**Background**

System integrators need a floor-mounted six-axis industrial arm that carries a heavy tool far out. They build it into welding, handling and painting cells, and we expect to sell them 400 arms a year. One painter wants a complete cell: the arm on a free-standing stand, with a frame of paint markers on its flange, drawing on upright canvases in rented halls. Stand and marker frame are made once.

**Goals**

- Carry 150 kg at a reach of 3,100 mm, measured from the vertical axis to the wrist centre. The load's centre of mass may lie 240 mm ahead of the flange and 270 mm beside its axis.
- Work all round, with no dead sector.
- Turn at 75 deg/s or more on the three main axes, and at 90 deg/s or more on the wrist axes.
- Hold at least 35 markers of 24 mm diameter, in four colours, over a width of at least 700 mm. The canvas should stay visible through the frame.

**Constraints**

- The tool face follows ISO 9409-1-160-6-M10.
- The arm weighs at most 1,450 kg, and the complete cell without its cabinet at most 2,300 kg.
- The stand fits on 3.5 by 4.2 m. The floor may not be drilled.
- A truck with forks of 150 by 60 mm must be able to lift the arm.
- Welding cells also need air, water and power lines led up to the elbow in a size 70 conduit.
- The arm works indoors, with paint dripping on the wrist. A separate cabinet supplies it from 400 V three-phase.
- This is a middle-priced machine: cost counts, but not ahead of payload and reach.
- The maker builds heavy machinery and has its own machine shop. Its lathes take about one metre between centres, and it does not build motors.

---

**What 150 kg at 3.1 m asks of each axis**

Stretched level, the load's centre lies 350 + 1,250 + 1,500 + 230 + 240 = 3,570 mm from the vertical axis A1, and 3,220 mm from the shoulder A2. The load alone puts 150 × 9.81 × 3.22 = 4,740 N m on A2. With the arm's own weight I estimate 11,000 N m.

A4 and A5 carry the load at √(470² + 270²) = 542 mm, which is 798 N m. With the wrist bent 30 degrees this lever lies in line with the forearm, 1,500 + 542 = 2,042 mm from the elbow A3. There the load and a 100 kg wrist ask (150 × 2.04 + 100 × 1.35) × 9.81 = 4,330 N m. A6 needs 150 × 9.81 × 0.27 = 397 N m.

**Relieving the shoulder**

A 6.7 kW servomotor gives 32 N m. Through a 211:1 cycloidal reducer at 85 % that is 5,740 N m, half of what A2 needs. A drive twice as large would add weight and heat just to hold still, so the shoulder gets a counterbalance.

A steel spring could do it. It would have to rise from 22 to 35 kN over 254 mm, and so store about 12 kJ. At 600 N/mm² that takes some 80 kg of wire, more than the estimated 60 kg of a complete gas-and-oil cylinder.

I choose the cylinder, with an 80 mm bore, a 40 mm rod and two nitrogen accumulators. With the link arm upright its line of pull passes within 2 mm of A2, so it does not disturb. With the link arm level, 94 bar on 3,770 mm² at a lever of 209 mm give 7,400 N m. At the worst angle I estimate that 4,500 N m remain for the motor.

**One link arm, on one side**

A link arm that straddles the column needs a second bearing where the A2 motor wants to sit. A single arm on the right leaves the left side free for that motor. The price is tilt: the cylinder pulls about 230 mm beside the reducer's bearings, and 35.4 kN × 0.23 m = 8.1 kN m, against a rating of 15 kN m. In a fast stroke at the rated torque of A1 I estimate 13.7 kN m; so narrow a margin must be recalculated with the final masses. An emergency stop of A1 may reach an estimated 20 kN m, which uses the bearings' momentary allowance of 30 kN m.

**Keeping motors out of the wrist**

Three 14 kg motors at the wrist's root, about 1.1 m ahead of A3, would add some 450 N m there. They would also no longer balance the forearm from behind, which costs another 150 N m. A3 would then need about 4,900 N m, all that its reducer is rated for. The motors therefore stand behind the elbow, and no wire enters the wrist, where the paint drips.

Their power runs forward through three shafts, one inside the other. The innermost is 15 to 16 mm thick and 1,438 mm long. Held only at its ends it would whirl near 900 rpm, yet it must run at 3,000. Needle bearings near mid-span raise this to an estimated 4,000 rpm. Each outer tube is made in two halves, so that every needle cup gets a ground seat at a tube's mouth, and each half fits a one-metre lathe. The innermost shaft does not: it is centreless ground, and passes through the lathe's spindle while its lead-in cones are turned.

Two motors reach the centre line by AT10 belts. The 22 N m peak makes 22 / 0.0382 = 576 N at the teeth, which bear 770 N. At the wrist, mitre gears and two more belts lead to the A5 and A6 reducers.

**Drives against demand**

| Axis | Needed | Rated | What limits it |
|---|---|---|---|
| A1 | acceleration only | 4,900 N m | reducer |
| A2 | 4,500 N m | 5,740 N m | motor |
| A3 | 4,330 N m | 4,900 N m | reducer |
| A4, A5 | 798 N m | 1,000 N m | reducer |
| A6 | 397 N m | 410 N m | reducer |

The stretched arm with its load has roughly 4,000 kg m² about A1. With 4,900 N m up to 57 deg/s and 3,700 N m beyond, it reaches 75 deg/s in about 1.2 seconds.

**Turning all round without tearing the cables**

A motor on the A1 axis would block the way for cables. I set it 150 mm aside, where a 25-tooth pinion drives a 75-tooth wheel on a hollow reducer. Twelve motor and resolver cables rise through a tube of 72 mm bore. Below it they lie in a loose spiral, where 1.6 m of loom takes 185 degrees of twist, or 115 degrees a metre.

A fixed stop would cost part of the circle. The stop is therefore a loose steel ring, which a post on the base drags against one of two buffers on the column at each end of the turn.

The loom enters the link arm on the A2 axis and leaves it on the A3 axis, so that it bends little. The integrators' conduit runs outside in hinged clamps. In the painting cell it is idle and its ports are capped.

The floor cable leaves its plug sideways, 100 mm above the base's sole. Pointing down, its gland would end only 8 mm above a flat floor.

**Castings, bars and sheets at 400 a year**

This volume pays for patterns and extrusion dies, but not for die casting. Base, column, link arm and wrist fork are sand-cast in ductile iron. Arm housing, extension, wrist root and swivel housing are cast in A356, which saves weight at the elbow and beyond it. The fork hangs there too, but stays in iron. Cores make the castings hollow, and their seats, faces and holes are machined.

Shafts are turned from 42CrMo4, or made of 100Cr6 where needles run on them. Covers and brackets are laser-cut. Both electrical boxes are cut from extrusions. Motors, reducers, mitre gears, bearings, belts, accumulators, buffers, the resolver board and the stand's mats are bought.

**Standing on a floor that may not be drilled**

A heavy block under the base would need far more mass than a wide frame. Box tubes of 120 × 100 × 5 mm form a welded cross whose long beams end 1.55 m from the axis. The load tips with 150 × 9.81 × (3.57 − 1.55) = 3.0 kN m, and the wrist adds about 1.4 kN m. Stand and ballast, about 700 kg, alone hold 10.6 kN m. That is at rest; what a sudden stop of A2 adds has still to be worked out. The ballast is made of lorry brake discs under flame-cut caps.

Slewing is harder. Friction under bare beams holds an estimated 6,600 N m, while A1 can give 11,260 N m at its peak. On this stand the controller therefore limits A1 to its rated 4,900 N m. An emergency stop on the brakes escapes that limit and could swing the stand round into someone, so rubber mats 8 mm thick lie under the beams, and the welded stand is lowered onto them. The cell may not run until they outgrip the A1 brake. If that matches the motor's peak, the gears' losses raise it to 11,260 / 0.85² = 15,600 N m, which takes 15,600 / 6,600 = 2.4 times the grip; the brake's torque and the mats' grip are still to be checked.

**A marker frame one can see through**

Three rails form a triangle and a fourth lies outside it, each with ten markers. Clear acrylic keeps the canvas visible, but it is some twenty times softer than aluminium. Two aluminium stays and two cross bars therefore carry all four rails. I estimate that the frame's weight moves the nibs by 0.25 mm.

**Assembly and service**

- Column and A1 reducer go on the base first. The base then drops onto two locating pins and takes eight M24 bolts.
- A2 reducer, link arm, A2 motor and counterbalance follow, then the arm housing.
- The wrist is built on a bench and arrives with its shafts.
- The wrist motors follow, and after them the last covers, the marker frame and the conduit's loop beside the elbow. Eccentrics tension the belts of two motors, which are plucked through two windows.
- An 8 mm pin through reamed holes gives each axis its reference angle.

**Check against the brief**

- Payload: met at rest on every axis but A3, by the table above; the figure for A2 is an estimate, and A6 has only 13 N m to spare. A3 isn't shown yet: its sum leaves out the housings and shafts ahead of the elbow, less the motors behind it. Their weights must be added up, and may ask 570 N m at most.
- Reach: met, 350 + 1,250 + √(1,500² + 55²) = 3,101 mm.
- All round: met, 370 degrees.
- Speed: the wrist meets it with 100, 110 and 184 deg/s. The main axes are geared for 84 to 86 deg/s, but A2 and A3 hold their rated torque only to 56 deg/s, and about 3,770 N m at full speed. Fast strokes at full stretch draw on peak torque: whether the motors then stay cool enough at 75 deg/s is to be calculated over a working cycle, and to be tested.
- Markers: met, 40 in four colours over 785 mm, against 35 over 700 mm, behind clear rails.
- Tool face: met, with six M10 threads and a 10 mm pin on a 160 mm circle, round a 100 mm bore.
- Mass: met by estimate, 1,285 of 1,450 kg for the arm and 2,053 of 2,300 kg in all.
- Stand: its size is met, 3.1 × 3.7 m on 3.5 × 4.2 m, without anchors. It keeps its place only with mats under its beams and while the controller limits A1; an emergency stop on the brakes is to be tested.
- Forks: the pockets are 168 × 78 mm inside, so they fit. The lift is to be tested, once the straps, their screws and the arm's balance on the forks are calculated.
- Conduit: met for the conduit itself, which is clamped up to the elbow. The painting cell leaves out the lines in it.
- Supply: met, with 400 V motors and the drives in the separate cabinet.
- Dripping paint: covers and seals close the wrist; to be tested.
- Cost: not costed, so a middle price remains open; the parts list must be priced before patterns are ordered.

Some weak spots remain. The buffers suit teaching speed, not a run at full speed. An arm that overruns could break them and strike someone. The cabinet therefore has safety-rated limits of position and speed that slow each axis to teaching speed before it meets its buffers, and the board in the base that reads the resolvers is bought safety-rated too; this costs pace near the ends of the range. No arm ships before these limits have been tested. A4 and A6 have only software limits. The column freezes last near the A2 motor's seat, so that bore is inspected for pores in every column once it is machined. Several cast and sawn edges are dressed by hand.

design.py (build123d, millimetres) builds the pieces and their assembly, and ends with product, the parts list, where each made piece names the folder of its shop programs. Its other words: bodies: what moves as one, the first standing still; joins: how the copies of a body hold; joints: a tree, each at 0 in the pose drawn; stops: copies that meet at the end of a range; loops: pins that close a linkage; couples: gears, screws, belts and cables; followers: pushed along until they touch; cables: drawn only; order: each copy with the way it comes from, and how far; show: about six seconds of the product at work; pushed: stays until it is moved on; yearly: how many are made in a year; spec: the ratings, loads, sizes and flows of such a product; drives: what moves each axis; tools: tool points with their payload. Part 1 of 5:

FILE: design.py
"""Six-axis industrial arm, 150 kg at 3,100 mm, on a beam stand, with a frame of paint markers on its flange."""

import math
from bisect import bisect
from contextlib import contextmanager
from functools import cache
from itertools import accumulate
from typing import NamedTuple

from build123d import *


class Cut(NamedTuple):
    """Machined features of one size. They open toward `way` at `level`; `at` holds their other two coordinates."""
    kind: str  # drill, tap, ream, spot (flat bottom), bore, or pocket (`at` is then its outline)
    d: float
    depth: float
    way: str
    level: float
    at: list = [(0, 0)]
    fine: float = 0  # a tap's pitch, if not the coarse one
    frame: Location = Location()  # for a hole that lies askew
    sealed: bool = False  # a bore whose mouth leads a seal in
    chip_room: float = 3  # pitches of drilled hole under a tap

    @property
    def pitch(self):
        return self.fine or PITCH[self.d]

    @property
    def mouths(self):
        return [self.frame * on(self.way, self.level, p) for p in self.at]


class Turned(NamedTuple):
    """A round piece as steps of (diameter, length) from z = 0 up."""
    outside: list
    inside: list = []
    set_screw: float = 0  # its height in a keyed wheel
    sealed: bool = False  # the top of its bore leads a seal in


class Motor(NamedTuple):
    square: float
    length: float
    pilot: float
    circle: float
    screw: int
    shaft: int
    reach: float
    plugs: float  # how far, and which way, the angled plugs point
    play: float  # of its spigot in the seat


class Reducer(NamedTuple):
    """A cycloidal reducer along z: input side at 0, output face at `length`."""
    body: float
    flange: float
    length: float
    seat: float  # where the flange begins
    thick: float
    case_screws: tuple  # size, circle, count
    output: float
    output_screws: tuple
    sleeve: tuple  # the input: diameter, from, to
    bore: int
    hollow: bool = False  # otherwise its output end is closed


class Bevel(NamedTuple):
    module: float
    teeth: int
    face: float
    bore: int
    hub: float
    back: float  # from the apex to the hub's end


class Stop(NamedTuple):
    """A lug that swings about z between two buffers, each on a cast lug of the other link."""
    r: float
    half: float  # of the moving lug's width
    ends: tuple  # where its middle stands as it meets them
    level: float
    buffer: tuple  # diameter, height, stud


class LocatingPin(NamedTuple):
    """DIN 6321: a head with a pointed end, on a shank that is pressed in. Form C is flattened to two lands."""
    d: int
    high: int
    point: float
    land: float
    shank: int
    deep: float


def polar(r, angle, centre=(0, 0)):
    return centre[0] + r * math.cos(math.radians(angle)), centre[1] + r * math.sin(math.radians(angle))


def ring(circle, count, centre=(0, 0), start=0):
    return [polar(circle / 2, start + k * 360 / count, centre) for k in range(count)]


def corners(u, v, centre=(0, 0)):
    return [(centre[0] + i * u, centre[1] + j * v) for i, j in ((1, -1), (1, 1), (-1, 1), (-1, -1))]


def oblong(width, height, r, centre=(0, 0)):
    """A rounded rectangle. Outlines are circles (u, v, r) that a band runs round, anticlockwise; a negative r is hollow."""
    return [(*p, r) for p in corners(width / 2 - r, height / 2 - r, centre)]


def grown(outline, by):
    return [(u, v, r + by) for u, v, r in outline]


# ---- Axes. Angles count from the link arm upright and the forearm level.
MOUNT_Z = 178
SHOULDER = (350, 750)
LINK_LENGTH = 1250
FOREARM_DROP = 55
FOREARM_LENGTH = 1500
FLANGE_X = 230
POSE = {"A1": 3, "A2": 3, "A3": -12, "A4": -105, "A5": -69, "A6": 189}
RANGE = {"A1": (-185, 185), "A2": (-56, 90), "A3": (-209, 65), "A4": (-350, 350), "A5": (-125, 125), "A6": (-350, 350)}
RATIO = {"A1": 69, "A2": 211, "A3": 211, "A4": 179, "A5": 161, "A6": 97}  # of the reducers
# Mastering: at 0 (A6 at -90) a setting pin drops through a reamed hole in each of an axis' two links, at this radius
GAUGE_PIN = 8
GAUGE_R = {"A1": 373, "A2": 234, "A3": 213, "A4": 113, "A5": 110, "A6": 91}
# End stops, 1 degree past the range. That of A1 is a ring, which a post of the base drags along for the last 15 degrees each way
STOP_ANGLE = {"A1": 150, "A2": 229, "A3": 270}
DRAG = 16.5
HAND_NECK = 82  # radius of the swivel housing's neck, which meets the A5 buffers
STOP = {
    "A1": Stop(320, 30, (STOP_ANGLE["A1"] - DRAG, STOP_ANGLE["A1"] + DRAG), 225, (40, 30, 10)),
    "A2": Stop(GAUGE_R["A2"], 30, (STOP_ANGLE["A2"] - RANGE["A2"][1] - 1, STOP_ANGLE["A2"] - RANGE["A2"][0] + 1), 62, (50, 30, 12)),
    "A3": Stop(GAUGE_R["A3"], 28, (STOP_ANGLE["A3"] + RANGE["A3"][0] - 1, STOP_ANGLE["A3"] + RANGE["A3"][1] + 1), 157, (50, 30, 12)),
    "A5": Stop(110, HAND_NECK, (RANGE["A5"][0] - 1, RANGE["A5"][1] + 1), 0, (40, 20, 10)),
}
BUFFER_STUD = 16


def buffer_holes(axis, frame):
    r, half, ends, level, (_, high, stud) = STOP[axis]
    return [Cut("tap", stud, BUFFER_STUD + 3, way, side * (half + high), [(r, level)], frame=frame * Rot(0, 0, end)) for end, way, side in zip(ends, ("+Y", "-Y"), (-1, 1))]


# ---- Fits and standard parts
PRESS = 0.012  # k5 seats of bearings and keyed hubs
SHRINK = 0.03  # off the bore of aluminium hubs, which go on at 150 C
PIN_FIT = 0.06  # ground pins in reamed holes
CUP_FIT = 0.04  # needle cups, in seats ground to N6
SPIGOT_FIT = 0.05  # between the halves of a drive tube
SLEEVE_FIT = 0.03  # a ground sleeve round a bearing
LIP_FIT, RIM_FIT = 1, 0.3  # of a shaft seal, on its shaft and in its seat
BUSH_FIT = 0.08
PLAY = 0.04
PILOT_PLAY = 0.15  # of the main motors and reducers in their seats
LEAD_IN = 0.5
SEAL_LEAD, SEAL_LEAD_ANGLE = 4, 20  # the cone over which a seal or a ring of needles slides on
SEAL_FLARE = SEAL_LEAD * math.tan(math.radians(SEAL_LEAD_ANGLE))
LOCATING_PLAY, LOCATING_ANGLE = 0.01, 15  # of a locating pin's g6 head, and its point
BACKLASH = 0.2
BELT_FLANK = 25
PITCH = {3: 0.5, 4: 0.7, 5: 0.8, 6: 1, 8: 1.25, 10: 1.5, 12: 1.75, 16: 2, 20: 2.5, 24: 3}
FINE = 1.5  # pitch of all oil, grease and air ports
CLEAR = {3: 3.4, 4: 4.5, 5: 5.5, 6: 6.6, 8: 9, 10: 11, 12: 13.5, 16: 17.5, 20: 22, 24: 26}
HEAD = {3: 5.5, 4: 7, 5: 8.5, 6: 10, 8: 13, 10: 16, 12: 18, 16: 24, 20: 30}  # ISO 4762
SOCKET = {3: 2.5, 4: 3, 5: 4, 6: 5, 8: 6, 10: 8, 12: 10, 16: 14, 20: 17}
KEY = {15: (5, 5, 20, 3), 24: (8, 7, 32, 4), 25: (8, 7, 25, 4), 30: (6, 4, 16, 2.2), 32: (10, 8, 32, 5), 45: (6, 4, 22, 2.2), 110: (10, 8, 28, 5)}  # DIN 6885, by shaft: width, height, length, depth; sizes 30, 45 and 110 take smaller keys for their thin walls
BEARING = {"6002": (15, 32, 9), "6005": (25, 47, 12), "6205": (25, 52, 15), "6206": (30, 62, 16), "6009": (45, 75, 16), "61818": (90, 115, 13)}
NEEDLES = {"HK1516": (15, 21, 16), "HK3016": (30, 37, 16)}

# ---- Motors and reducers
MAIN_MOTOR = Motor(190, 245, 180, 215, 12, 32, 58, 62, PILOT_PLAY)
WRIST_MOTOR = Motor(150, 250, 130, 165, 10, 24, 45, -50, PLAY)
MOTOR_FLANGE = 14
MOTOR_SPIGOT = 4
MOTOR_SEAL = (35, 47, 7)  # in a main motor's spigot; it keeps the gear oil from bearing, winding and brake
PILOT_LENGTH = 32  # of a reducer's seat; behind it the casting stands clear
PILOT_DEPTH = 6.4  # leaves a 3 mm O-ring squeezed by a fifth
REAR_BEARING = -171
REDUCER = {
    "A1": Reducer(440, 540, 140, 35, 36, (16, 482, 16), 380, (16, 270, 12), (110, -40, 100), 90, True),
    "A2": Reducer(346, 395, 120, 70, 26, (12, 371, 24), 306, (16, 240, 12), (56, -20, 60), 32),
    "A3": Reducer(284, 330, 125, 70, 30, (10, 308, 20), 250, (16, 200, 10), (55, -17, 60), 32),
    "A4": Reducer(160, 204, 60, 25, 15, (8, 186, 16), 130, (10, 106, 8), (58, 0, 40), 45, True),
    "A5": Reducer(160, 204, 60, 25, 15, (8, 186, 16), 130, (10, 108, 8), (46, 3, 40), 25, True),
    "A6": Reducer(128, 164, 60, 25, 13, (6, 148, 12), 104, (8, 76, 12), (30, 0, 40), 15),
}

# ---- Stand
MAT = 8  # thickness of the anti-slip rubber under the beams
BEAM = (120, 100, 5)
BEARER = (120, 140, 5)
BEAM_OFFSET = 630
BEARER_OFFSET = 340
BEAM_SLOPE = 55
LONG_BEAM = 2950  # beam lengths are taken on the centre line
INNER_BEAM = 2 * BEAM_OFFSET - BEAM[0]
OUTRIGGER = 1090
FOOT_BEAM = 710
# By beam: the length of its mats, their places and heading. The short ones end 5 or more before their neighbours
SHORT_MAT = INNER_BEAM - 10
MATS = {
    "Long beam": (3090, [(0, -BEAM_OFFSET), (0, BEAM_OFFSET)], 0),
    "Bearer": (SHORT_MAT, [(0, -BEARER_OFFSET), (0, BEARER_OFFSET)], 0),
    "Inner beam": (SHORT_MAT, [(-BEAM_OFFSET, 0), (BEAM_OFFSET, 0)], 90),
    "Outrigger": (SHORT_MAT, [(x, y) for y in (-1280, 1280) for x in (-BEAM_OFFSET, BEAM_OFFSET)], 90),
}
CAP_SHEET = 3
BED = oblong(960, 960, 120)
BED_THICK = MOUNT_Z - MAT - BEARER[1]
BED_WINDOW = 500
FLAME_CHAMFER = 1.5  # takes the sharp edge off flame-cut plate
BALLAST_Y = 1490
BALLAST_DISC = (370, 48)
BALLAST_COUNT = 5
BALLAST_HUB = (150, 210, 55)
BALLAST_CAP = (340, 85, 150)  # chord, rise, width

# ---- Base
FOOT_THICK = 32
FOOT = [(u, v, 40) for u, v in ((430, -300), (430, 300), (300, 430), (-300, 430), (-430, 300), (-430, -300), (-300, -430), (300, -430))]
ANCHORS = corners(415, 290) + corners(290, 415)
BASE_PINS = [(355, 355), (-355, -355)]
BASE_PIN = LocatingPin(20, 25, 9, 5, 12, 18)  # a round one places the base, a flattened one clocks it
BASE_PIN_HOLES = Cut("ream", BASE_PIN.d, FOOT_THICK, "-Z", 0, BASE_PINS)
DRUM_TOP = 174
PEDESTAL_TOP = 115
PEDESTAL_SCREWS = ring(*REDUCER["A1"].output_screws[1:], start=15)
A1_FACE = 110
VAULT = 82
TUBE_SEAL_Z = 83
DRAIN_Z, DRAIN_X = 99, 200  # the A1 gearbox drains just above its seal, through a pipe to the front
TUNNEL_CLAMP = (-240, -38)  # holds the loom
SOLE_RECESS = 6
# A sheet in that recess shuts the loom's loose turn into the vault
FLOOR_COVER = [(0, 0, 228), (-244, 110, -30), (-355, 70, 10), (-355, -70, 10), (-244, -110, -30)]
FLOOR_SHEET = 2
FLOOR_SCREWS = ring(430, 6, start=30) + [(-345, y) for y in (-67, 67)]
POST = (354, 392, 30, 240)  # of the A1 stop: from and to radius, half width, top
POST_HOLLOW = {0: oblong(28, 104, 10, (372, 0)), 150: oblong(20, 52, 8, (376, 0))}  # by height: its root is cored out from the sole
POST_ANGLE = STOP_ANGLE["A1"] + 180
A1_GAUGE = polar(GAUGE_R["A1"], POST_ANGLE)
BASE_SECTION = [(0, 0), (420, 0), (408, DRUM_TOP), (398, DRUM_TOP), (394, 26), (386, 17), (208, 17), (200, 26), (198, PEDESTAL_TOP), (0, PEDESTAL_TOP)]
BASE_REAR = -500
BOX = (360, 192, 180, 6)  # connector box: width, height, length, wall
BOX_Z = 100  # nothing of the arm reaches below its sole
BOX_SCREWS = corners(168, 84, (0, BOX_Z))
PANEL_SHEET = 5
LID_SHEET = 3
PANEL_PORTS = {"Media socket": [(0, 100)], "Water coupling": [(30, 35), (-30, 35)], "Air coupling": [(-95, 40)], "Signal socket": [(120, 40), (85, 150)]}
PORT_THREAD = 16
PORT_LENGTH = 14
SPARE_SOCKET, SPARE_WINDOW = (138, 118), (22, 73)  # a size 16A housing under its cover
SPARE_SCREWS = corners(8.75, 43, SPARE_SOCKET)
SHIELD_SCREWS = [(-62 - 32 * k, 176) for k in range(3)]  # spare earth points for cable shields
EARTH_AT = (-140, 150)
RDC = (150, 160, 111, 5)  # resolver box
RDC_AT = (-585, 96)
RDC_SCREWS = corners(66, 65, RDC_AT)
RDC_PORT = 6.5  # for M5, with room for the extrusion's scatter
BOARD = (110, 100, 1.6)
BOARD_AT = (RDC_AT[0], 114)
BOARD_HOLES = corners(50, 45)
RESOLVER_PLUGS = [(-41 + 15 * k, -35) for k in range(6)]
DATA_PLUG = (-34, 44)
RESOLVER_WAY = (RDC_AT[0], 44)
DATA_SOCKET = (-250, 135)
POWER_SOCKET = (-610, BOX_Z)
POWER_GLAND = 146  # its reach from the box; on the hood's top it also suits a flat floor
POWER_SCREWS = corners(16, 65, POWER_SOCKET)
POWER_WINDOW = (36, 112)  # the panel cut-out of a size 24B housing
SWITCH_BRACKET = (200, 45, 62, 4)  # width, foot, upright, sheet
SWITCH_NOSE = (18, 50)  # it ends 4 short of the targets on the cam ring
SWITCH_DROP = 27  # from the bracket's top to the sensor's middle
SWITCH_SCREWS = (-30, 30)
SWITCH_CUTS = [Cut("tap", 6, 12, "-Z", 0, [(y, 0) for y in SWITCH_SCREWS])]
SWITCH_FEET = [(-535, y) for y in (-80, 80)]
BOARD_LIFT = 30
BASE_CUTS = [
    Cut("bore", REDUCER["A1"].output, PEDESTAL_TOP - A1_FACE, "+Z", PEDESTAL_TOP),
    Cut("bore", 100, 32, "+Z", A1_FACE),
    Cut("drill", CLEAR[16], 32, "+Z", A1_FACE, PEDESTAL_SCREWS),
    Cut("spot", 28, 4, "-Z", VAULT - 3, PEDESTAL_SCREWS),
    Cut("spot", 50, 3, "+Z", FOOT_THICK + 1, ANCHORS),
    Cut("drill", CLEAR[24], FOOT_THICK + 1, "-Z", 0, ANCHORS),
    BASE_PIN_HOLES,
    Cut("tap", 8, 17, "-X", BASE_REAR, BOX_SCREWS),
    Cut("tap", 8, 16, "-Z", VAULT - 4, [TUNNEL_CLAMP]),
    Cut("tap", 4, 10, "-Z", SOLE_RECESS, FLOOR_SCREWS),
    Cut("drill", 20, 22, "+X", 415, [(0, DRAIN_Z)]),
    Cut("tap", 16, 15, "+X", DRAIN_X, [(0, DRAIN_Z)], FINE),
    Cut("drill", 11, 152, "+X", DRAIN_X, [(0, DRAIN_Z)]),
    Cut("ream", GAUGE_PIN, 14, "+Z", POST[3], [A1_GAUGE]),
]

# ---- Rotating column
COLUMN_SEAT = A1_FACE + REDUCER["A1"].length - REDUCER["A1"].seat
PLATE_UNDER = 235
DECK = 320
PLATE_SECTION = [(0, 304), (196, 304), (206, 294), (208, COLUMN_SEAT), (260, COLUMN_SEAT), (260, 236), (264, 236), (265, 254), (273, 262), (392, 257), (402, PLATE_UNDER), (432, PLATE_UNDER), (431, 260), (422, 268), (290, 276), (256, 284), (232, 314), (218, DECK), (0, DECK)]
PLATE_FLAT = 429  # where the gate is milled off
A2_SEAT = -45
A2_MOTOR_Y = 55
TOWER_RIGHT = [(-345, 240, 30), (330, 240, 30), (565, 400, -170), (*SHOULDER, 224), (-330, 1480, -750), (-335, 612, 40)]
TOWER_LEFT = [(-345, 240, 30), (240, 240, 30), (470, 395, -170), (*SHOULDER, 190), (-325, 1270, -650), (-335, 572, 40)]
TOWER_FACES = [(-31, 0, 0.02), (286, -0.03, -0.055)]  # right and left: y at A2, slope along x and z
TOWER_EDGE = 10
TOWER_BOW = (40, 780)  # behind this x the left face curves in, with this radius
WELL_REAR = -361
WELL_FRONT = {280: 118, 380: 118, 480: 118, 570: 118, 660: 118, 745: 120, 820: 135, 885: 172, 940: 228, 990: 298}  # by height: the back of the hood
COLUMN_WALL = 14
HOOD_RIGHT = [(163, 316, 30), (335, 316, 30), (565, 400, -186), (*SHOULDER, 205), (163, 720, 30)]
HOOD_LEFT = [(163, 316, 30), (245, 316, 30), (476, 395, -186), (*SHOULDER, 176), (163, 690, 30)]
WINDOW = [(*SHOULDER, 160), (186, 605, 45)]
A1_GEARS = (3, 25, 75)  # module, pinion, wheel
A1_MOTOR_ANGLE = 120
A1_MOTOR_AT = polar(A1_GEARS[0] * sum(A1_GEARS[1:]) / 2, A1_MOTOR_ANGLE)
A1_MOTOR_Z = 370
PIVOT = (-300, 615)
BALANCE_Y = -260
CRADLE_GAP = 320
WING_X = (-402, -160)
WING_SECTION = [(-20, 250, 0), (-20, 288, 0), (-305, 358, -70), (-420, 405, -40), (-460, 440, 0), (-484, 440, 0), (-444, 392, 40), (-300, 335, 80)]
CHEEK = [(-385, 400, 20), (-165, 400, 20), (*PIVOT, 62), (-385, 570, 20)]
CHEEK_Y = (-486, -442)
# Two webs under the hood, a buttress down to the turntable and a rib to its hub carry a trunnion's 25 kN
WEBS = {
    (-404, -372): [(-25, 255, 0), (-25, 400, 0), (-120, 370, 30), (-260, 455, -120), (-410, 440, -34), (-484, 440, 0), (-404, 380, 80), (-300, 335, 78)],
    (-240, -216): [(-25, 255, 0), (-25, 470, 0), (-160, 470, -70), (-400, 444, -44), (-480, 444, 0), (-480, 390, 0), (-330, 255, 0)],
}
BUTTRESS = {255: [(-290, -285, 20), (90, -396, 14)], 440: [(-380, -464, 21), (-168, -464, 21)]}
CRADLE_RIB = (-95, 22, [(225, 260), (365, 260), (398, 318), (225, 318)])  # heading, thickness, section
INNER_CHEEK = [(-335, 300, 30), (-190, 300, 30), (*PIVOT, 48)]
POCKET = (180, 90, 6, 440)  # fork pocket: width, height, wall, length
POCKET_Z = 512
STRAP = (50, 20, 14.5)
LEFT_PADS, RIGHT_PADS = 322, -506
LEFT_PAD_R = 27
LEFT_POCKET_X, RIGHT_POCKET_X = 115, -200
LEFT_STRAPS, RIGHT_STRAPS = (-70, 60), (-370, -200)
LEFT_BOLTS, RIGHT_BOLTS = (410, 600), (405, 440)
COVER_FACE = -448
COVER_SHEET = 2
COVER_BOTTOM = 275
COVER_WIDTH = 318
COVER_LEGS = ([125, 222, 38], [10, 65], 25)  # legs, bends, radius
COVER_SCREWS = [(-28, 292)]
FLAP_Y = 270
FLAP_SCREWS = [(-345, 560), (-320, 450)]
FLAP = [(-443, 406, 6), (-292, 406, 6), (-385, 520, 92), (-388, 598, 26)]
HOSE_POST = (0, 385)
HOSE_POST_Z = 290
CAM_RING = (408, 446, 56)  # radius inside and outside, height
CAM_RING_SCREWS = ring(838, 8, start=22.5)
A1_BUFFERS = buffer_holes("A1", Location())
A2_BUFFERS = buffer_holes("A2", Plane.XZ.location * Pos(*SHOULDER))
A2_GAUGE = polar(GAUGE_R["A2"], STOP_ANGLE["A2"], SHOULDER)
STOP_RING = (520, 590, 20, 385)  # its seat on the column, outside, thickness, reach of its arm
# Oil is filled and drained here
A1_PORTS = [Cut("tap", 16, 16, "+Z", DECK, [(60, -150)], FINE)]
A2_PORTS = [Cut("tap", 16, 15, "+Y", A2_MOTOR_Y - 12, ring(290, 2, SHOULDER, 90), FINE)]
LIFTING_BOSS, LIFTING_BOSS_Z = (228, 223), 918  # for an eye bolt
PLATE_BOSS, PLATE_BOSS_Z = (-170, 330), 284
HOOD_PAD, HOOD_PAD_Z = oblong(70, 100, 20, (SHOULDER[0], 105)), 970
CONDUIT = 66
CLAMP = (94, 60, 44)  # conduit clamp: outside, height of its axis, width
STAND_OFF = 100  # height of those on the link arm
CLAMP_SCREWS = ring(64, 2)
LOOM_CLAMP = (53, 25, 38, 29)  # bore, width, and its axis beside and above the screw
LOOM_POST, LOOM_POST_Z = (154, -220), 321
COLUMN_CUTS = [
    Cut("bore", REDUCER["A1"].body, 37, "-Z", COLUMN_SEAT),
    Cut("bore", 84, 20, "-Z", 302),
    Cut("tap", 16, 27, "-Z", COLUMN_SEAT, ring(482, 16)),
    Cut("tap", 8, 16, "-Z", PLATE_UNDER, CAM_RING_SCREWS),
    Cut("bore", MAIN_MOTOR.pilot, PILOT_DEPTH, "+Z", A1_MOTOR_Z, [A1_MOTOR_AT]),
    Cut("bore", 90, 19, "+Z", A1_MOTOR_Z - PILOT_DEPTH, [A1_MOTOR_AT]),
    Cut("tap", 12, 24, "+Z", A1_MOTOR_Z, ring(MAIN_MOTOR.circle, 4, A1_MOTOR_AT, 45)),
    Cut("tap", 8, 16, "+Z", HOSE_POST_Z, ring(64, 2, HOSE_POST)),
    Cut("tap", 8, 12, "+Z", LOOM_POST_Z, [LOOM_POST]),
    Cut("bore", REDUCER["A2"].body, PILOT_LENGTH + 4, "-Y", A2_SEAT, [SHOULDER]),
    Cut("tap", 12, 22, "-Y", A2_SEAT, ring(*REDUCER["A2"].case_screws[1:], SHOULDER)),
    Cut("ream", GAUGE_PIN, 24, "-Y", -38, [A2_GAUGE]),
    Cut("ream", 40, 502, "-Y", -500, [PIVOT]),
    Cut("tap", 12, 23, "-Y", RIGHT_PADS, [(x, z) for x in RIGHT_STRAPS for z in RIGHT_BOLTS]),
    Cut("bore", MAIN_MOTOR.pilot, PILOT_DEPTH, "+Y", A2_MOTOR_Y, [SHOULDER]),
    Cut("bore", 70, 22, "+Y", A2_MOTOR_Y - PILOT_DEPTH, [SHOULDER]),
    Cut("tap", 12, 19, "+Y", A2_MOTOR_Y, ring(MAIN_MOTOR.circle, 4, SHOULDER, 45), chip_room=2),  # blind, for the oil of A2 stands behind this wall
    Cut("tap", 12, 40, "+Y", LEFT_PADS, [(x, z) for x in LEFT_STRAPS for z in LEFT_BOLTS]),
    Cut("tap", 6, 12, "+Y", FLAP_Y, FLAP_SCREWS),
    Cut("tap", 6, 12, "-X", COVER_FACE, COVER_SCREWS),
    Cut("ream", GAUGE_PIN, 18, "+Z", 273, [A1_GAUGE]),
    Cut("tap", 16, 46, "+Z", LIFTING_BOSS_Z, [LIFTING_BOSS]),
    *A1_BUFFERS, *A2_BUFFERS, *A1_PORTS, *A2_PORTS,
]
A1_PINION = Turned([(81, 34), (50, 74)], [(MAIN_MOTOR.shaft + PLAY, 108)], 90)  # bored F7: it slides onto its key, and spares the motor's bearings
A1_WHEEL = Turned([(130, 6), (231, 30)], [(110, 36)])
CABLE_TUBE = Turned([(80, 20), (81, 204), (84 + BUSH_FIT, 16)], [(72, 240)])  # the seal runs on its hardened end

# ---- Link arm. Rows: height above A2, inner and outer face (to the right), half width, fullness
A2_FACE = A2_SEAT - REDUCER["A2"].length + REDUCER["A2"].seat
A3_FACE = -185
LINK_ROWS = [(-45, 135, 368, 196, 5), (40, 120, 385, 203, 5), (160, 114, 408, 191, 5), (300, 122, 426, 172, 5), (500, 145, 432, 154, 5), (750, 170, 418, 136, 5), (950, 188, 385, 126, 5), (1090, 195, 338, 130, 5), (1180, 198, 304, 146, 5), (1250, 200, 290, 150, 5)]
LINK_WALL = 11
LOWER_HUB = (216, -295, 176, -125)  # radius, outer face, radius and floor of its dish
UPPER_HUB = (176, -305, 146, -213)
LEVER_PIN = polar(220, 192)
LEVER = [(*LEVER_PIN, 52), (-150, -75, 30), (-140, 130, 30), (-200, 30, 45)]
LEVER_WIDTH, LEVER_GAP = 130, 52
LEVER_SLOT = [(-330, 130, 0), (-330, -300, 0), (-50, -300, 0), (-208, 14, 20)]
LINK_SCREWS = ring(*REDUCER["A2"].output_screws[1:])
LINK_PLUGS = {0: -372, 1: -385, 2: -396, 4: -396, 5: -385, 6: -372}  # by screw: where its access hole leaves the wall
LINK_CLAMPS = [(0, 120), (-20, 1040)]
LINK_PAD, LINK_PADS = (70, 92, 18), (-432, -395)
HUB_RELIEF = (164, 8)
WEEP_HOLES = [[(-34, -58), (0, -70), (34, -58)], ring(120, 3, (0, LINK_LENGTH), 90)]
HUB_LAND = 16  # of machined face round a reducer's output
A2_LUG_Y, A3_LUG_Y = (-170, -41), (-205, -130)
LINK_BOSSES = [(x, z) for x in (-75, 75) for z in (490, 630)]
LINK_BOSS_Y = -436
LINK_LOOM = (-233, (LOOM_CLAMP[2], LINK_LENGTH - 122))  # face and place of the boss for the loom's upper clamp
AXIS_LOOM = (-354, (LOOM_CLAMP[2], LOOM_CLAMP[1] / 2))  # the lower one is inside the outer wall, with its mouth on A2
AXIS_LOOM_GRIP = 20
PIN_SCREW, PIN_SCREW_Y = (10, 30), BALANCE_Y - 44  # locks the rod eye's pin
LINK_CUTS = [
    Cut("bore", REDUCER["A2"].output, 5, "+Y", A2_FACE + 5),
    Cut("drill", CLEAR[16], 32, "+Y", A2_FACE, LINK_SCREWS),
    Cut("ream", GAUGE_PIN, 32, "+Y", A2_LUG_Y[1], [polar(GAUGE_R["A2"], STOP_ANGLE["A2"])]),
    Cut("drill", 12, 100, "-Y", A2_LUG_Y[0], [polar(GAUGE_R["A2"], STOP_ANGLE["A2"])]),
    Cut("bore", REDUCER["A3"].output, 5, "+Y", A3_FACE + 5, [(0, LINK_LENGTH)]),
    Cut("drill", CLEAR[16], 30, "+Y", A3_FACE, ring(200, 10, (0, LINK_LENGTH), 18)),
    Cut("ream", GAUGE_PIN, 24, "+Y", A3_FACE - 5, [(GAUGE_R["A3"], LINK_LENGTH)]),
    Cut("spot", 27, 312, "-Y", A2_FACE - 338, LINK_SCREWS),
    Cut("spot", 27, 5, "-Y", A3_FACE - 31, ring(200, 10, (0, LINK_LENGTH), 18)),
    *[Cut("drill", CLEAR[6], 30, "+Y", y, at) for y, at in zip((A2_FACE, A3_FACE), WEEP_HOLES)],
    Cut("spot", 50, 48, "-Y", BALANCE_Y - LEVER_WIDTH / 2 - 46, [LEVER_PIN]),
    Cut("ream", 40, LEVER_WIDTH - 18, "-Y", BALANCE_Y - LEVER_WIDTH / 2 + 2, [LEVER_PIN]),
    *[Cut("tap", 8, 16, "-Y", y, ring(64, 2, at, 90)) for at, y in zip(LINK_CLAMPS, LINK_PADS)],
    Cut("tap", 8, 12, "-Y", LINK_LOOM[0], [LINK_LOOM[1]]),
    Cut("spot", 18, 8, "-Y", AXIS_LOOM[0] - AXIS_LOOM_GRIP - 8, [AXIS_LOOM[1]]),
    Cut("drill", CLEAR[8], AXIS_LOOM_GRIP + 1, "-Y", AXIS_LOOM[0] - AXIS_LOOM_GRIP, [AXIS_LOOM[1]]),
    Cut("tap", 8, 9, "-Y", LINK_BOSS_Y, LINK_BOSSES),
    Cut("tap", PIN_SCREW[0], 34, "-X", LEVER_PIN[0] - LEVER[0][2] - 1, [(PIN_SCREW_Y, LEVER_PIN[1])]),
]

# ---- Counterbalance, along x from its trunnions
HOOD = (310, 340, 100, 30)  # width, height, flat on top, slope beside it
HOOD_SEAM = (55, 70)  # the shells lap between these heights
HOOD_X = (-266, 270)
HOOD_SHEET = 1.5
HOOD_BEND = 12
HOOD_STRAP = (-62, -50)
HOOD_STRAP_PITCH = 180
HOOD_SCREWS = corners(95, 95)
NOSE = (70, 42, 5)  # length, taper a side, wall
NOSE_SCREWS = corners(45, 78)
NOSE_SEAT = (16, 1.5)  # spot faces under their heads
BARREL_SCREWS = ring(88, 4)
SPIDER_THICK = 8
YOKE = (70, 296, 130)
HEAD_BLOCK = (60, 130, 270)
HEAD_X = 135  # the piston is still 6 short of the head when the A2 buffer is squeezed to a third
TIE_SCREWS = corners(47, 47)
ROD_THREAD = (33, 2, 44)  # for an ISO 6982 rod eye of size 40: diameter, pitch, length
O_RING_LAND, O_RING_GROOVE = 3, 4  # widths, for a 3 mm cord
ROD = Turned([(40, O_RING_LAND), (35.2, O_RING_GROOVE), (40, 487), (30, 5), (ROD_THREAD[0], ROD_THREAD[2] - 5)])
EYE_REACH, EYE_BALL = 97, 56
BARREL_X = -190
BARREL = Turned([(96 - PLAY, 225), (108, HEAD_X - YOKE[0] / 2), (96 - PLAY, 8), (91.2, O_RING_GROOVE), (96 - PLAY, O_RING_LAND)], [(80, 340)], sealed=True)
GUIDE_RING, PISTON_SEAL = (77, 10), (68, 10)  # their grooves
LAND = (79.5, 5)
PISTON = Turned([LAND, GUIDE_RING, LAND, PISTON_SEAL, LAND, GUIDE_RING, LAND], [(32, 21), (22, 14), (40 + PLAY, 15)], sealed=True)
ROD_SEAL, WIPER = (40, 50, 10), (40, 50, 7)
BARREL_SEAT = 15.5
OIL_WAY, OIL_PORT = 10, 14  # each accumulator takes 37 l/min at full speed, for a loss of 2 bar
GALLERY_X, OIL_WAY_R = 35, 34
ROD_BUSH = Turned([(50 + BUSH_FIT, 22)], [(40 + 3 * PLAY, 22)])  # the bushes close by 0.05 when pressed in
TRUNNION_BUSH = Turned([(46 + BUSH_FIT, 35), (56, 11.5)], [(40 + PIN_FIT + 3 * PLAY, 46.5)])
TRUNNION_PIN = Turned([(40 + PIN_FIT, 124), (52, 8)])
INNER_PIN = Turned([(40 + PIN_FIT, 144), (52, 8)])
LEVER_BOLT = Turned([(40 + PRESS, LEVER_WIDTH - 18), (48, 8)])
ACCUMULATOR = (90, 340)  # oil at 58 bar with the link arm upright; level, 94 bar hold 7,400 N m, and a fast stroke gives 115 bar
ACCUMULATOR_AT = [(0, 112), (0, -112)]
SPACER = Turned([(16, 68)])
YOKE_CUTS = [
    Cut("bore", 96, YOKE[0], "+X", YOKE[0] / 2),
    Cut("tap", 16, 24, "+X", YOKE[0] / 2, TIE_SCREWS),
    Cut("bore", 46, 37, "+Y", YOKE[1] / 2),
    Cut("bore", 46, 37, "-Y", -YOKE[1] / 2),
]
OIL_CUTS = [  # from the barrel and from the accumulators, right through the middle of the gallery
    Cut("drill", OIL_WAY, GALLERY_X + 3 - BARREL_SEAT, "-X", BARREL_SEAT, [(0, OIL_WAY_R), (0, -OIL_WAY_R)]),
    Cut("drill", OIL_PORT, GALLERY_X + 3, "-X", 0, ACCUMULATOR_AT),
]
HEAD_CUTS = [
    Cut("bore", 96, BARREL_SEAT, "-X", 0, sealed=True),
    Cut("bore", ROD_SEAL[1], ROD_BUSH.inside[0][1] + ROD_SEAL[2], "-X", BARREL_SEAT),  # the bush shuts the seal in against a close wall
    Cut("bore", 40.4, 12.5, "-X", BARREL_SEAT + ROD_BUSH.inside[0][1] + ROD_SEAL[2]),
    Cut("bore", *WIPER[1:], "+X", HEAD_BLOCK[0]),
    Cut("drill", CLEAR[16], HEAD_BLOCK[0], "-X", 0, TIE_SCREWS),
    Cut("drill", CLEAR[8], HEAD_BLOCK[0], "-X", 0, NOSE_SCREWS),
    Cut("tap", 20, 20, "-X", 0, ACCUMULATOR_AT, FINE),
    *OIL_CUTS,
    Cut("drill", 6, 22, "+X", HEAD_BLOCK[0], ACCUMULATOR_AT[:1]),
    Cut("tap", 12, 12, "+X", HEAD_BLOCK[0], ACCUMULATOR_AT[:1], FINE),
    *[c for way, s in (("+Z", 1), ("-Z", -1)) for c in (Cut("drill", 12 - FINE, HEAD_BLOCK[2] / 2 - OIL_WAY_R + 2, way, s * HEAD_BLOCK[2] / 2, [(GALLERY_X, 0)]), Cut("tap", 12, 12, way, s * HEAD_BLOCK[2] / 2, [(GALLERY_X, 0)], FINE))],
]

# ---- Arm, about A3. Rows: x, bottom, top, half width, fullness
ARM_ROWS = [(-200, -311, 201, 86, 6), (-120, -298, 200, 95, 5), (0, -255, 192, 108, 4), (130, -212, 150, 117, 3), (260, -188, 100, 121, 2.4), (400, -179, 73, 122, 2), (535, -178, 68, 123, 2)]
ARM_WALL = 14
ARM_REAR, ARM_FRONT = -210, 550
A4_LINE = (0, -FOREARM_DROP)
A3_SEAT = A3_FACE + REDUCER["A3"].length - REDUCER["A3"].seat
A3_DRUM = 180
A3_MOTOR_Y = 58
A3_LUG_TOP = -20
A3_BUFFERS = buffer_holes("A3", Plane.XZ.location)
A3_WALL = A3_SEAT + 73  # behind the reducer; a seal in it keeps the oil from the belts
A3_SEAL = (REDUCER["A3"].sleeve[0], 72, 8)
A3_PORTS = [Cut("tap", 16, 37, "+Z", A3_DRUM + 3, [(0, -88)], FINE, Rot(0, lean, 0)) for lean in (-12, 12)]  # they drain with the arm folded back
BRIDGE_X = -104  # the wall that carries the shafts' bearing
BRIDGE_SCREWS = [(0, -48), (0, 48)]
BRIDGE_KEEPER = ([(0, 0, 39.5), (*BRIDGE_SCREWS[1], 9), (0, 0, 39.5), (*BRIDGE_SCREWS[0], 9)], 66, 3)  # shuts that bearing's outer ring in: outline, bore, sheet
# Through a window beside each motor belt a finger leads it onto its pulley, and plucks its span: 300 N sound at 140 Hz
BELT_WINDOWS = [(-158, side * 125 - FOREARM_DROP) for side in (1, -1)]
BELT_WINDOW = (48, 110, 12)
WINDOW_COVER, WINDOW_SHEET = (72, 136, 8), 3
WINDOW_SCREWS = (20, 62)
WINDOW_Y = 97
ARM_TOP = 212
ARM_PAD_HOLES = corners(70, 35, (-60, 0))
SIDE_PAD_Y = 132
SIDE_PADS = [(170, 20), (330, -10), (170, -130), (330, -110)]
MOTOR_PLATE = oblong(184, 524, 24, A4_LINE)
MOTOR_PLATE_THICK = 20
MOTOR_PITCH = 170
MOTOR_SLIDE = 1.5  # the A4 and A5 motors shift so far each way, on M8 screws in their 11 mm holes
ECCENTRIC = (16, 20, 2)  # turned by a long socket between the motors, it pushes the flange until the belt has 300 N: diameter, height, offset
WRIST_MOTORS = {"A4": (0, MOTOR_PITCH - FOREARM_DROP), "A6": A4_LINE, "A5": (0, -MOTOR_PITCH - FOREARM_DROP)}
PLATE_SCREWS = corners(76, 85, A4_LINE) + corners(30, 249, A4_LINE)
PLATE_DOWEL = (8, 24)  # with a flattened pin it centres the A6 motor on the bridge's bearing
PLATE_PIN = LocatingPin(PLATE_DOWEL[0], 16, 6, 1.6, 6, 9)
PLATE_DOWELS = corners(76, 140, A4_LINE)[::2]
ECCENTRICS = {axis: (0, side * (MOTOR_PITCH - (WRIST_MOTOR.square + ECCENTRIC[0]) / 2) - FOREARM_DROP) for axis, side in (("A4", 1), ("A5", -1))}
ARM_DOWELS = [Cut("ream", PLATE_DOWEL[0], PLATE_DOWEL[1] / 2 + 1, "-X", ARM_REAR, PLATE_DOWELS[:1]), Cut("ream", PLATE_PIN.shank, PLATE_PIN.deep + 1, "-X", ARM_REAR, PLATE_DOWELS[1:])]
WINDOW_CUTS = [Cut("pocket", 0, 28, "+Y", WINDOW_Y, oblong(*BELT_WINDOW, at)) for at in BELT_WINDOWS]
KEEPER_SEAT = Cut("pocket", 0, 22, "-X", BRIDGE_X - 22, [(u, v - FOREARM_DROP, r + 1) for u, v, r in BRIDGE_KEEPER[0]])
TUBE_FLANGE = 254
TUBE_PILOT = 200
TUBE_SCREWS = (238, 20)
ARM_CUTS = [
    Cut("bore", REDUCER["A3"].body, PILOT_LENGTH + 4, "-Y", A3_SEAT),
    Cut("bore", *A3_SEAL[1:], "-Y", A3_WALL),
    Cut("bore", 60, 9, "-Y", A3_WALL + A3_SEAL[2]),
    Cut("tap", 10, 23, "-Y", A3_SEAT, ring(308, 20)),
    Cut("ream", GAUGE_PIN, 14, "-Y", A3_FACE + 1, [(GAUGE_R["A3"], 0)]),
    *A3_BUFFERS, *A3_PORTS,
    Cut("pocket", 0, 66, "+Y", A3_MOTOR_Y + 66, oblong(212, 212, 24)),
    Cut("bore", MAIN_MOTOR.pilot, PILOT_DEPTH, "+Y", A3_MOTOR_Y),
    Cut("bore", 60, 28, "+Y", A3_MOTOR_Y - PILOT_DEPTH),
    Cut("tap", 12, 30, "+Y", A3_MOTOR_Y, ring(MAIN_MOTOR.circle, 4, start=45)),
    Cut("tap", 8, 16, "+Y", SIDE_PAD_Y, SIDE_PADS),
    Cut("tap", 10, 20, "+Z", ARM_TOP, ARM_PAD_HOLES),
    *WINDOW_CUTS, KEEPER_SEAT, *ARM_DOWELS,
    Cut("tap", 4, 9, "+Y", WINDOW_Y, [p for at in BELT_WINDOWS for p in corners(*WINDOW_SCREWS, at)]),
    Cut("tap", 6, 15, "-X", BRIDGE_X, [(u, v - FOREARM_DROP) for u, v in BRIDGE_SCREWS]),
    Cut("bore", BEARING["6009"][1] - SHRINK, 16, "-X", BRIDGE_X, [A4_LINE]),  # tight up to 75 C; the bearing has C3 clearance
    Cut("bore", 66, 10, "-X", BRIDGE_X + 16, [A4_LINE]),
    Cut("tap", 8, 17, "-X", ARM_REAR, PLATE_SCREWS),
    Cut("bore", TUBE_PILOT, 8, "+X", ARM_FRONT, [A4_LINE]),
    Cut("tap", 8, 18, "+X", ARM_FRONT, ring(*TUBE_SCREWS, A4_LINE)),
]
MOTOR_X = ARM_REAR - MOTOR_PLATE_THICK
BELTED = [WRIST_MOTORS["A4"], WRIST_MOTORS["A5"]]
PLATE_DOWEL_HOLES = Cut("bore", PLATE_DOWEL[0] + 2 * PRESS, MOTOR_PLATE_THICK, "+Z", MOTOR_PLATE_THICK, [(-y, z) for y, z in PLATE_DOWELS])
MOTOR_PLATE_CUTS = [
    PLATE_DOWEL_HOLES,
    Cut("bore", WRIST_MOTOR.pilot, PILOT_DEPTH, "+Z", MOTOR_PLATE_THICK, [A4_LINE]),
    *[Cut("pocket", 0, PILOT_DEPTH, "+Z", MOTOR_PLATE_THICK, [(u, v + s * MOTOR_SLIDE, (WRIST_MOTOR.pilot + PILOT_PLAY) / 2) for s in (1, -1)]) for u, v in BELTED],
    *[Cut("bore", d, MOTOR_PLATE_THICK - PILOT_DEPTH, "+Z", MOTOR_PLATE_THICK - PILOT_DEPTH, at) for d, at in ((90, [A4_LINE]), (116, BELTED))],
    *[Cut("tap", d, MOTOR_PLATE_THICK, "+Z", MOTOR_PLATE_THICK, [p for c in at for p in ring(WRIST_MOTOR.circle, 4, c, 45)]) for d, at in ((10, [A4_LINE]), (8, BELTED))],
    Cut("drill", CLEAR[8], MOTOR_PLATE_THICK, "+Z", MOTOR_PLATE_THICK, PLATE_SCREWS),
    Cut("spot", 15, 9, "+Z", MOTOR_PLATE_THICK, PLATE_SCREWS),
    Cut("tap", 6, 13, "+Z", MOTOR_PLATE_THICK, list(ECCENTRICS.values())),
]

# ---- Extension and wrist root, along z. Sections are (radius, z)
EXTENSION = 400
EXTENSION_SECTION = [(88, -6), (99.5, -6), (100 - PILOT_PLAY / 2, -5.5), (100 - PILOT_PLAY / 2, 0), (127, 0), (127, 14), (110, 14), (110, 30), (112, 60), (109, 345), (112, 358), (124, 376), (126, 384), (126, EXTENSION), (88, EXTENSION), (88, 365), (97, 335), (99, 60), (88, 26)]
ROOT_LENGTH = 215
ROOT_SECTION = [(82, -6), (94.5, -6), (95 - PILOT_PLAY / 2, -5.5), (95 - PILOT_PLAY / 2, 0), (126, 0), (126, 150), (123, 168), (108, 192), (104, 200), (104, ROOT_LENGTH), (72, ROOT_LENGTH), (72, 175), (82, 150)]
ROOT_SCREWS = ring(226, 12, start=15)
ROOT_PLUG = (0, 105)
ROOT_TURN = -120
ROOT_RINGS = (208, 1, 1.5, (203, 208))  # grooves round its neck: diameter, depth, width, places
EXTENSION_CUTS = [
    Cut("drill", CLEAR[8], 15, "-Z", 0, ring(*TUBE_SCREWS)),
    Cut("bore", 190, 8, "+Z", EXTENSION),
    Cut("tap", 10, 22, "+Z", EXTENSION, ROOT_SCREWS),
]
ROOT_CUTS = [
    Cut("bore", REDUCER["A4"].body, 27, "+Z", ROOT_LENGTH),
    Cut("tap", 8, 17, "+Z", ROOT_LENGTH, ring(186, 16)),
    Cut("spot", 17, 140, "+Z", 200, ROOT_SCREWS),
    Cut("drill", CLEAR[10], 61, "-Z", 0, ROOT_SCREWS),
    Cut("spot", 14, 26, "+Z", 200, [polar(GAUGE_R["A4"], 90 - ROOT_TURN)]),
    Cut("ream", GAUGE_PIN, 14, "+Z", 174, [polar(GAUGE_R["A4"], 90 - ROOT_TURN)]),
    Cut("bore", 78, 9, "+Y", 127, [ROOT_PLUG]),
    Cut("tap", 12, 37, "+Y", 118, [ROOT_PLUG]),
]
ROOT_CAP = Turned([(76, 12)], [(13.5, 6), (24, 6)])

# ---- Wrist, about its centre. Fork rows: x, half width, half height, fullness
FORK_REAR = -305
A4_FACE = FORK_REAR + 5
FORK_ROWS = [(FORK_REAR, 101, 101, 2), (-285, 113, 100, 2.2), (-255, 131, 99, 2.8), (-200, 138, 98, 3.5), (-100, 138, 99, 4.5), (100, 138, 100, 4.5)]
FORK_FACE_R = 99.5
FORK_CHAMFER = [(FORK_FACE_R, 0), polar(6, 30, (FORK_FACE_R, 0))]  # takes the edge off its turned face: radius, depth
FORK_SIDE, FORK_FLOOR, FORK_GAP = 126, 98, 85
THROAT_BACK = -182
# A lug at the back of the throat carries the A5 buffers: its half width, its tip, half its height at the root, its fillet
A5_LUG_HALF, A5_LUG_TIP, A5_LUG_ROOT, A5_LUG_FILLET = 21, -135, 30, 11
A5_BUFFERS = buffer_holes("A5", Plane.XZ.location)
THROAT_SIDE = [(120, FORK_GAP - 15, 15), (THROAT_BACK + 55, FORK_GAP - 55, 55), (THROAT_BACK + A5_LUG_FILLET, A5_LUG_HALF + A5_LUG_FILLET, A5_LUG_FILLET), (A5_LUG_TIP - 5, A5_LUG_HALF - 5, -5)]
THROAT = THROAT_SIDE + [(x, -y, r) for x, y, r in THROAT_SIDE[::-1]]
APEX_X = -229  # where the bevel gears' axes meet
# Along a mitre gear's spindle from the apex: the gear chamber's wall, the seal, the floating and the locating bearing, the pulley
CHAMBER, SEAL_AT, BEARINGS_AT, PULLEY_AT = 47, 48, (55, 78), 93
A6_BEARINGS_AT = (84, 121)
FLOATING, LOCATING = BEARING["6005"], BEARING["6205"]
KEEPER = (45, 72, 3)  # the ring that holds a locating bearing in its seat
KEEPER_SCREWS = ring(62, 3)
ROLLER = (50, 32, 27, 4)  # tension roller: diameter, hub, height, eccentricity
ROLLER_AT = (-150, 26.5)  # here it draws a belt of 700 tight
ROLLER_SCREW_SEAT = 14.5
belt_room = lambda front, middle, rear: [(0, 0, front), (ROLLER_AT[0], 30, middle), (APEX_X, 0, rear), (ROLLER_AT[0], -30, middle)]
BELT_POCKET = belt_room(68, 31, 44)
WRIST_COVER = belt_room(86, 44, 53)
WRIST_COVER_THICK = 8
WRIST_COVER_SCREWS = [(x, s * z) for x, z in ((54, 54), (-70, 72), (-185, 60)) for s in (1, -1)]
WRIST_CAP = Turned([(176, 8)])
WRIST_CAP_SCREWS = corners(36, 36)
FORK_PLUG = (-215, 0)
A5_GAUGE = (-GAUGE_R["A5"], 0)
GAUGE_HOLDER = (28, 72, 8)
GAUGE_SCREWS = ring(52, 2, A5_GAUGE, 90)
A5_PILOT_AT, A5_PILOT_SEAT = 70, 62  # the sleeve that centres the A5 reducer on the fork's bores
A5_PILOT = Turned([(A5_PILOT_SEAT + SLEEVE_FIT, FORK_FLOOR - A5_PILOT_AT), (72, 3)], [(LOCATING[1], PULLEY_AT - A5_PILOT_AT), (KEEPER[0], FORK_FLOOR + 3 - PULLEY_AT)])
A5_SCREWS = ring(*REDUCER["A5"].output_screws[1:], start=22.5)
A5_SCREW_SINK = 6.5  # their heads stay 2 below the belt's edge
FORK_CUTS = [
    Cut("bore", REDUCER["A4"].output, 5, "-X", FORK_REAR),
    Cut("bore", 80, 28, "-X", A4_FACE),
    Cut("tap", 10, 15, "-X", A4_FACE, ring(106, 8, start=22.5)),
    Cut("ream", GAUGE_PIN, 20, "-X", A4_FACE, [(0, GAUGE_R["A4"])]),
    Cut("pocket", 0, 101, "+Z", 101, THROAT),
    Cut("pocket", 0, 101, "-Z", -101, THROAT),
    *[c for way, s in (("+Z", 1), ("-Z", -1)) for c in (Cut("spot", 30, 7, way, s * 100, [FORK_PLUG]), Cut("tap", 16, 16, way, s * 93, [FORK_PLUG], FINE), Cut("drill", 10, 35, way, s * 93, [FORK_PLUG]))],
    *[c for way, s in (("+Y", 1), ("-Y", -1)) for c in (
        Cut("pocket", 0, FORK_SIDE - FORK_FLOOR, way, s * FORK_SIDE, BELT_POCKET),
        Cut("bore", KEEPER[1] + 2, FORK_FLOOR - PULLEY_AT, way, s * FORK_FLOOR, [(APEX_X, 0)]),
        Cut("bore", *LOCATING[1:], way, s * PULLEY_AT, [(APEX_X, 0)]),
        Cut("bore", FLOATING[1], BEARINGS_AT[1] - CHAMBER + 2, way, s * BEARINGS_AT[1], [(APEX_X, 0)]),
        Cut("tap", 4, 9, way, s * PULLEY_AT, [(APEX_X + u, v) for u, v in KEEPER_SCREWS]),
        Cut("tap", 8, 12.5, way, s * FORK_FLOOR, [(ROLLER_AT[0] - ROLLER[3], -s * ROLLER_AT[1])]),
        Cut("tap", 4, 10, way, s * FORK_SIDE, WRIST_COVER_SCREWS))],
    Cut("bore", A5_PILOT_SEAT, 15, "+Y", FORK_FLOOR),
    Cut("drill", CLEAR[10], 14, "+Y", FORK_FLOOR, A5_SCREWS),
    Cut("spot", 18, A5_SCREW_SINK, "+Y", FORK_FLOOR, A5_SCREWS),
    Cut("ream", GAUGE_PIN, 15, "+Y", FORK_FLOOR, [A5_GAUGE]),
    Cut("bore", BEARING["61818"][1], 15, "-Y", -FORK_FLOOR),
]
HAND_SEAT, HAND_FRONT = 50, 165
HAND_SIDE = FORK_GAP - 1
HAND_BARREL = [(0, -HAND_SIDE, 0), (49, -HAND_SIDE, 0), (50, -81, 0), (62, -57, 24), (42, 20, 60), (102, HAND_SEAT, 0), (0, HAND_SEAT, 0)]
HAND_ROWS = [(0, -68, 40, 74, 2.4), (60, -76, 58, 80, 2.2), (120, -81, 81, HAND_NECK, 2), (HAND_FRONT, -HAND_NECK, HAND_NECK, HAND_NECK, 2)]
TRUNNION_SCREWS = ring(75, 6, start=30)
A6_KEEPER_AT = A6_BEARINGS_AT[1] + LOCATING[2]
HAND_PORTS = [Cut("tap", 16, 30, way, s * 99, [(0, -10)], FINE) for way, s in (("+Z", 1), ("-Z", -1))]  # for the oil of the A5 and A6 reducers and the gears between them

HAND_CUTS = [
    Cut("bore", 210, 32, "+Y", HAND_SEAT + 32),
    Cut("bore", REDUCER["A5"].body, 26, "+Y", HAND_SEAT),
    Cut("tap", 8, 17, "+Y", HAND_SEAT, ring(186, 16)),
    Cut("ream", GAUGE_PIN, 20, "+Y", HAND_SEAT - 2, [A5_GAUGE]),
    Cut("bore", 62, HAND_SIDE - BEARINGS_AT[1], "-Y", -HAND_SIDE),
    Cut("bore", FLOATING[1], BEARINGS_AT[1] - CHAMBER + 2, "-Y", -BEARINGS_AT[1]),
    Cut("tap", 6, 13, "-Y", -HAND_SIDE, TRUNNION_SCREWS),
    Cut("bore", REDUCER["A6"].body, 26, "+X", HAND_FRONT),
    Cut("tap", 6, 14, "+X", HAND_FRONT, ring(148, 12)),
    Cut("ream", GAUGE_PIN, 20, "+X", HAND_FRONT - 5, [(0, GAUGE_R["A6"])]),
    Cut("bore", KEEPER[1] + 2, KEEPER[2], "+X", A6_KEEPER_AT + KEEPER[2]),
    Cut("bore", *LOCATING[1:], "+X", A6_KEEPER_AT),
    Cut("bore", FLOATING[1], 40, "+X", A6_BEARINGS_AT[1]),
    Cut("tap", 4, 9, "+X", A6_KEEPER_AT, KEEPER_SCREWS),
    Cut("drill", 8, 58, "+X", HAND_FRONT - 26, [(-39, 16), (-39, -16)]),
    *HAND_PORTS,
]
TRUNNION_AT = BEARINGS_AT[1] + 0.5
HAND_TRUNNION = Turned([(62 - PLAY, HAND_SIDE - TRUNNION_AT), (90 + PRESS, FORK_FLOOR - HAND_SIDE), (97, 3)], [(LOCATING[1], PULLEY_AT - TRUNNION_AT), A5_PILOT.inside[1]])
FLANGE_HUB = (140, 16)  # behind the rim, which so clears the fork while an A5 buffer is squeezed
TOOL_FLANGE = Turned([FLANGE_HUB, (200, 18)], [(REDUCER["A6"].output, 4), (40, 13), (100, 17)])  # ISO 9409-1-160-6-M10
TOOL_SCREWS = ring(160, 6, start=30)
TOOL_PIN = [(80, 0)]

# ---- Wrist drive train
# Three shafts run one inside the other, from x to x (about A3). Needle cups near mid-span lift the first whirl to 4,000 rpm; the shafts run at 3,000.
# Each tube is made in two halves, so that every cup has a ground seat with a shoulder at a tube's mouth.
# The rear half's spigot shuts the middle cup in; shrunk into its socket, it bears six times the motor's peak torque.
A4_SHAFT = (-129, FOREARM_LENGTH - 325)
A5_SHAFT = (-157, FOREARM_LENGTH + APEX_X - 51)
A6_SHAFT = (-183, FOREARM_LENGTH + APEX_X - 16)
A4_JOINT, A5_JOINT = 420, 490  # where the front halves begin
A4_STOCK, A5_STOCK = (48, 35), (32, 19)  # outside, bore
A4_SOCKET, A5_SOCKET = (42, 40), (25, 30)
CUP_SEAT = 17
A4_CUP, A5_CUP = ((NEEDLES[size][1], CUP_SEAT) for size in ("HK3016", "HK1516"))
TUBE_SEAL = (15, 21, 3)


def stretched(length, first, d, last=()):
    """Steps that fill a length: those at both ends, and the diameter between them."""
    return [*first, (d, length - sum(run for _, run in (*first, *last))), *last]


def rear_tube(outside, cup, bore, socket):
    spigot = (socket[0] + SPIGOT_FIT, socket[1] - LEAD_IN)
    return Turned([*outside, spigot], stretched(sum(run for _, run in (*outside, spigot)), [cup], bore))


A4_LENGTH, A5_LENGTH, A6_LENGTH = A4_SHAFT[1] - A4_JOINT, A5_SHAFT[1] - A5_JOINT, A6_SHAFT[1] - A6_SHAFT[0]
A4_REAR_TUBE = rear_tube(stretched(A4_JOINT - A4_SHAFT[0], [(45 + PRESS, 41)], A4_STOCK[0]), A4_CUP, A4_STOCK[1], A4_SOCKET)
A5_REAR_TUBE = rear_tube([(30 + PRESS, A5_JOINT - A5_SHAFT[0])], A5_CUP, A5_STOCK[1], A5_SOCKET)
A4_TUBE = Turned(stretched(A4_LENGTH, [], A4_STOCK[0], [(45 + PRESS, 36)]), stretched(A4_LENGTH, [A4_SOCKET, A4_CUP], A4_STOCK[1]))
A5_TUBE = Turned(stretched(A5_LENGTH, [], A5_STOCK[0], [(30 + PRESS, 36)]), stretched(A5_LENGTH, [A5_SOCKET, A5_CUP], A5_STOCK[1], [(A5_CUP[0], CUP_SEAT + TUBE_SEAL[2])]))
A6_ROD = Turned(stretched(A6_LENGTH, [(15 + PRESS, 725)], 16, [(15 + PRESS, 58)]))
AT10 = (10, 24, 74.6)  # pitch, teeth, outside diameter; the teeth bear 770 N at 3,000 rpm, and a motor's peak is 580 N
BELT_WIDTH, BELT_BACK = 20, 2
PULLEY_FLANGE = (64, 81, 1)
SET_SCREW = (5, 8)
FLANGED_TEETH = [(PULLEY_FLANGE[0], 1), (AT10[2], BELT_WIDTH + 1), (PULLEY_FLANGE[0], 1)]
MOTOR_PULLEY = Turned([(44, 17), (AT10[2], 47)], [(24 - SHRINK, 64)], 9)
A5_PULLEY = Turned([*FLANGED_TEETH, (50, 52)], [(40, 50), (30 - SHRINK, 25)], 63)
A4_PULLEY = Turned([*FLANGED_TEETH, (63, 53), (54, 2)], [(53, 53), (45 - SHRINK, 25)], 65)
PULLEY_X = {"A4": A4_SHAFT[0] - A4_PULLEY.inside[0][1], "A5": A5_SHAFT[0] - A5_PULLEY.inside[0][1]}
SET_SCREW_X = {"A4": PULLEY_X["A4"] + A4_PULLEY.set_screw, "A5": PULLEY_X["A5"] + A5_PULLEY.set_screw}
# Both set screws are driven through the arm's top pad, that of A5 also through the A4 pulley
ARM_CUTS.append(Cut("drill", 8, 30, "+Z", ARM_TOP, [(x, 0) for x in SET_SCREW_X.values()]))
PULLEY_WINDOW = Cut("drill", 8, 7, "+Y", PULLEY_FLANGE[0] / 2, [(0, SET_SCREW_X["A5"] - PULLEY_X["A4"])])
WRIST_PULLEY = Turned([(35, 9), *FLANGED_TEETH], [(25 - SHRINK, 32)], 20)
CROSS_SHAFT = Turned([(15 + PRESS, 30.5), (25 + PRESS, 20.5), (30, 11), (25 + PRESS, 46)])
A5_INPUT_AT = 29
A5_INPUT_SHAFT = Turned([(25 + PRESS, 37), (30 + PRESS, 12), (25 + PRESS, 46)])
A6_INPUT_SHAFT = Turned([(15 + PRESS, 30.5), (24, 37.5), (25 + PRESS, 12), (30, 25), (25 + PRESS, 15), (15 + PRESS, 38)])
QUILL = Turned([(32 + PRESS, 112)])
COUPLINGS = {"A3": (Turned([(48, 92)], [(32, 92)]), (20, 75)), "A6": (Turned([(36, 65)], [(24, 40.5), (15, 24.5)]), (8,))}  # with their set screws; the A6 shaft slides in its own as the arm warms
SHAFT_START = 16  # from a bevel pair's apex
LARGE_PINION = Bevel(2.5, 26, 12, 30, 40, 70)
PINION_SCREW = 56  # its set screw, from the apex
LARGE_WHEEL = Bevel(2.5, 26, 12, 15, 36, 46)
SMALL_BEVEL = Bevel(2, 20, 9, 15, 24, 46)
SMALL_PINION = SMALL_BEVEL._replace(back=40)
SMALL_SHIM, LARGE_SHIM = (15, 20, 0.5), (30, 40, 1)
PINION_BEARING_AT = SMALL_PINION.back + SMALL_SHIM[2]  # inside the A5 pinion; it locates the A6 pinion

# ---- Dress pack
TOP_BRACKET = [(-143, -40, 12), (130, -72, -20), (190, -105, 12), (245, -60, 12), (335, 190, 12), (-175, 268, 12), (-205, 245, -15), (-290, 170, 58), (-175, 105, -20)]
TOP_WINDOW = [(-80, 70, 18), (30, 34, -18), (80, 18, 18), (195, 18, 18), (240, 135, 18), (-80, 185, 18)]
TOP_THICK = 8
TOP_CLAMPS = [(295, 175, -8), (-135, 245, -8), (205, -55, 55)]  # x, y, heading
LOOM_HANGERS = [(265, 60, -90), (60, 212, 180)]
HOSE_END = (-290, 170)
PROTECTORS = (0.072, 0.084, 0.096, 0.17, 0.73, 0.8)  # as shares of the loop's length
GLAND = 75  # M75 x 1.5
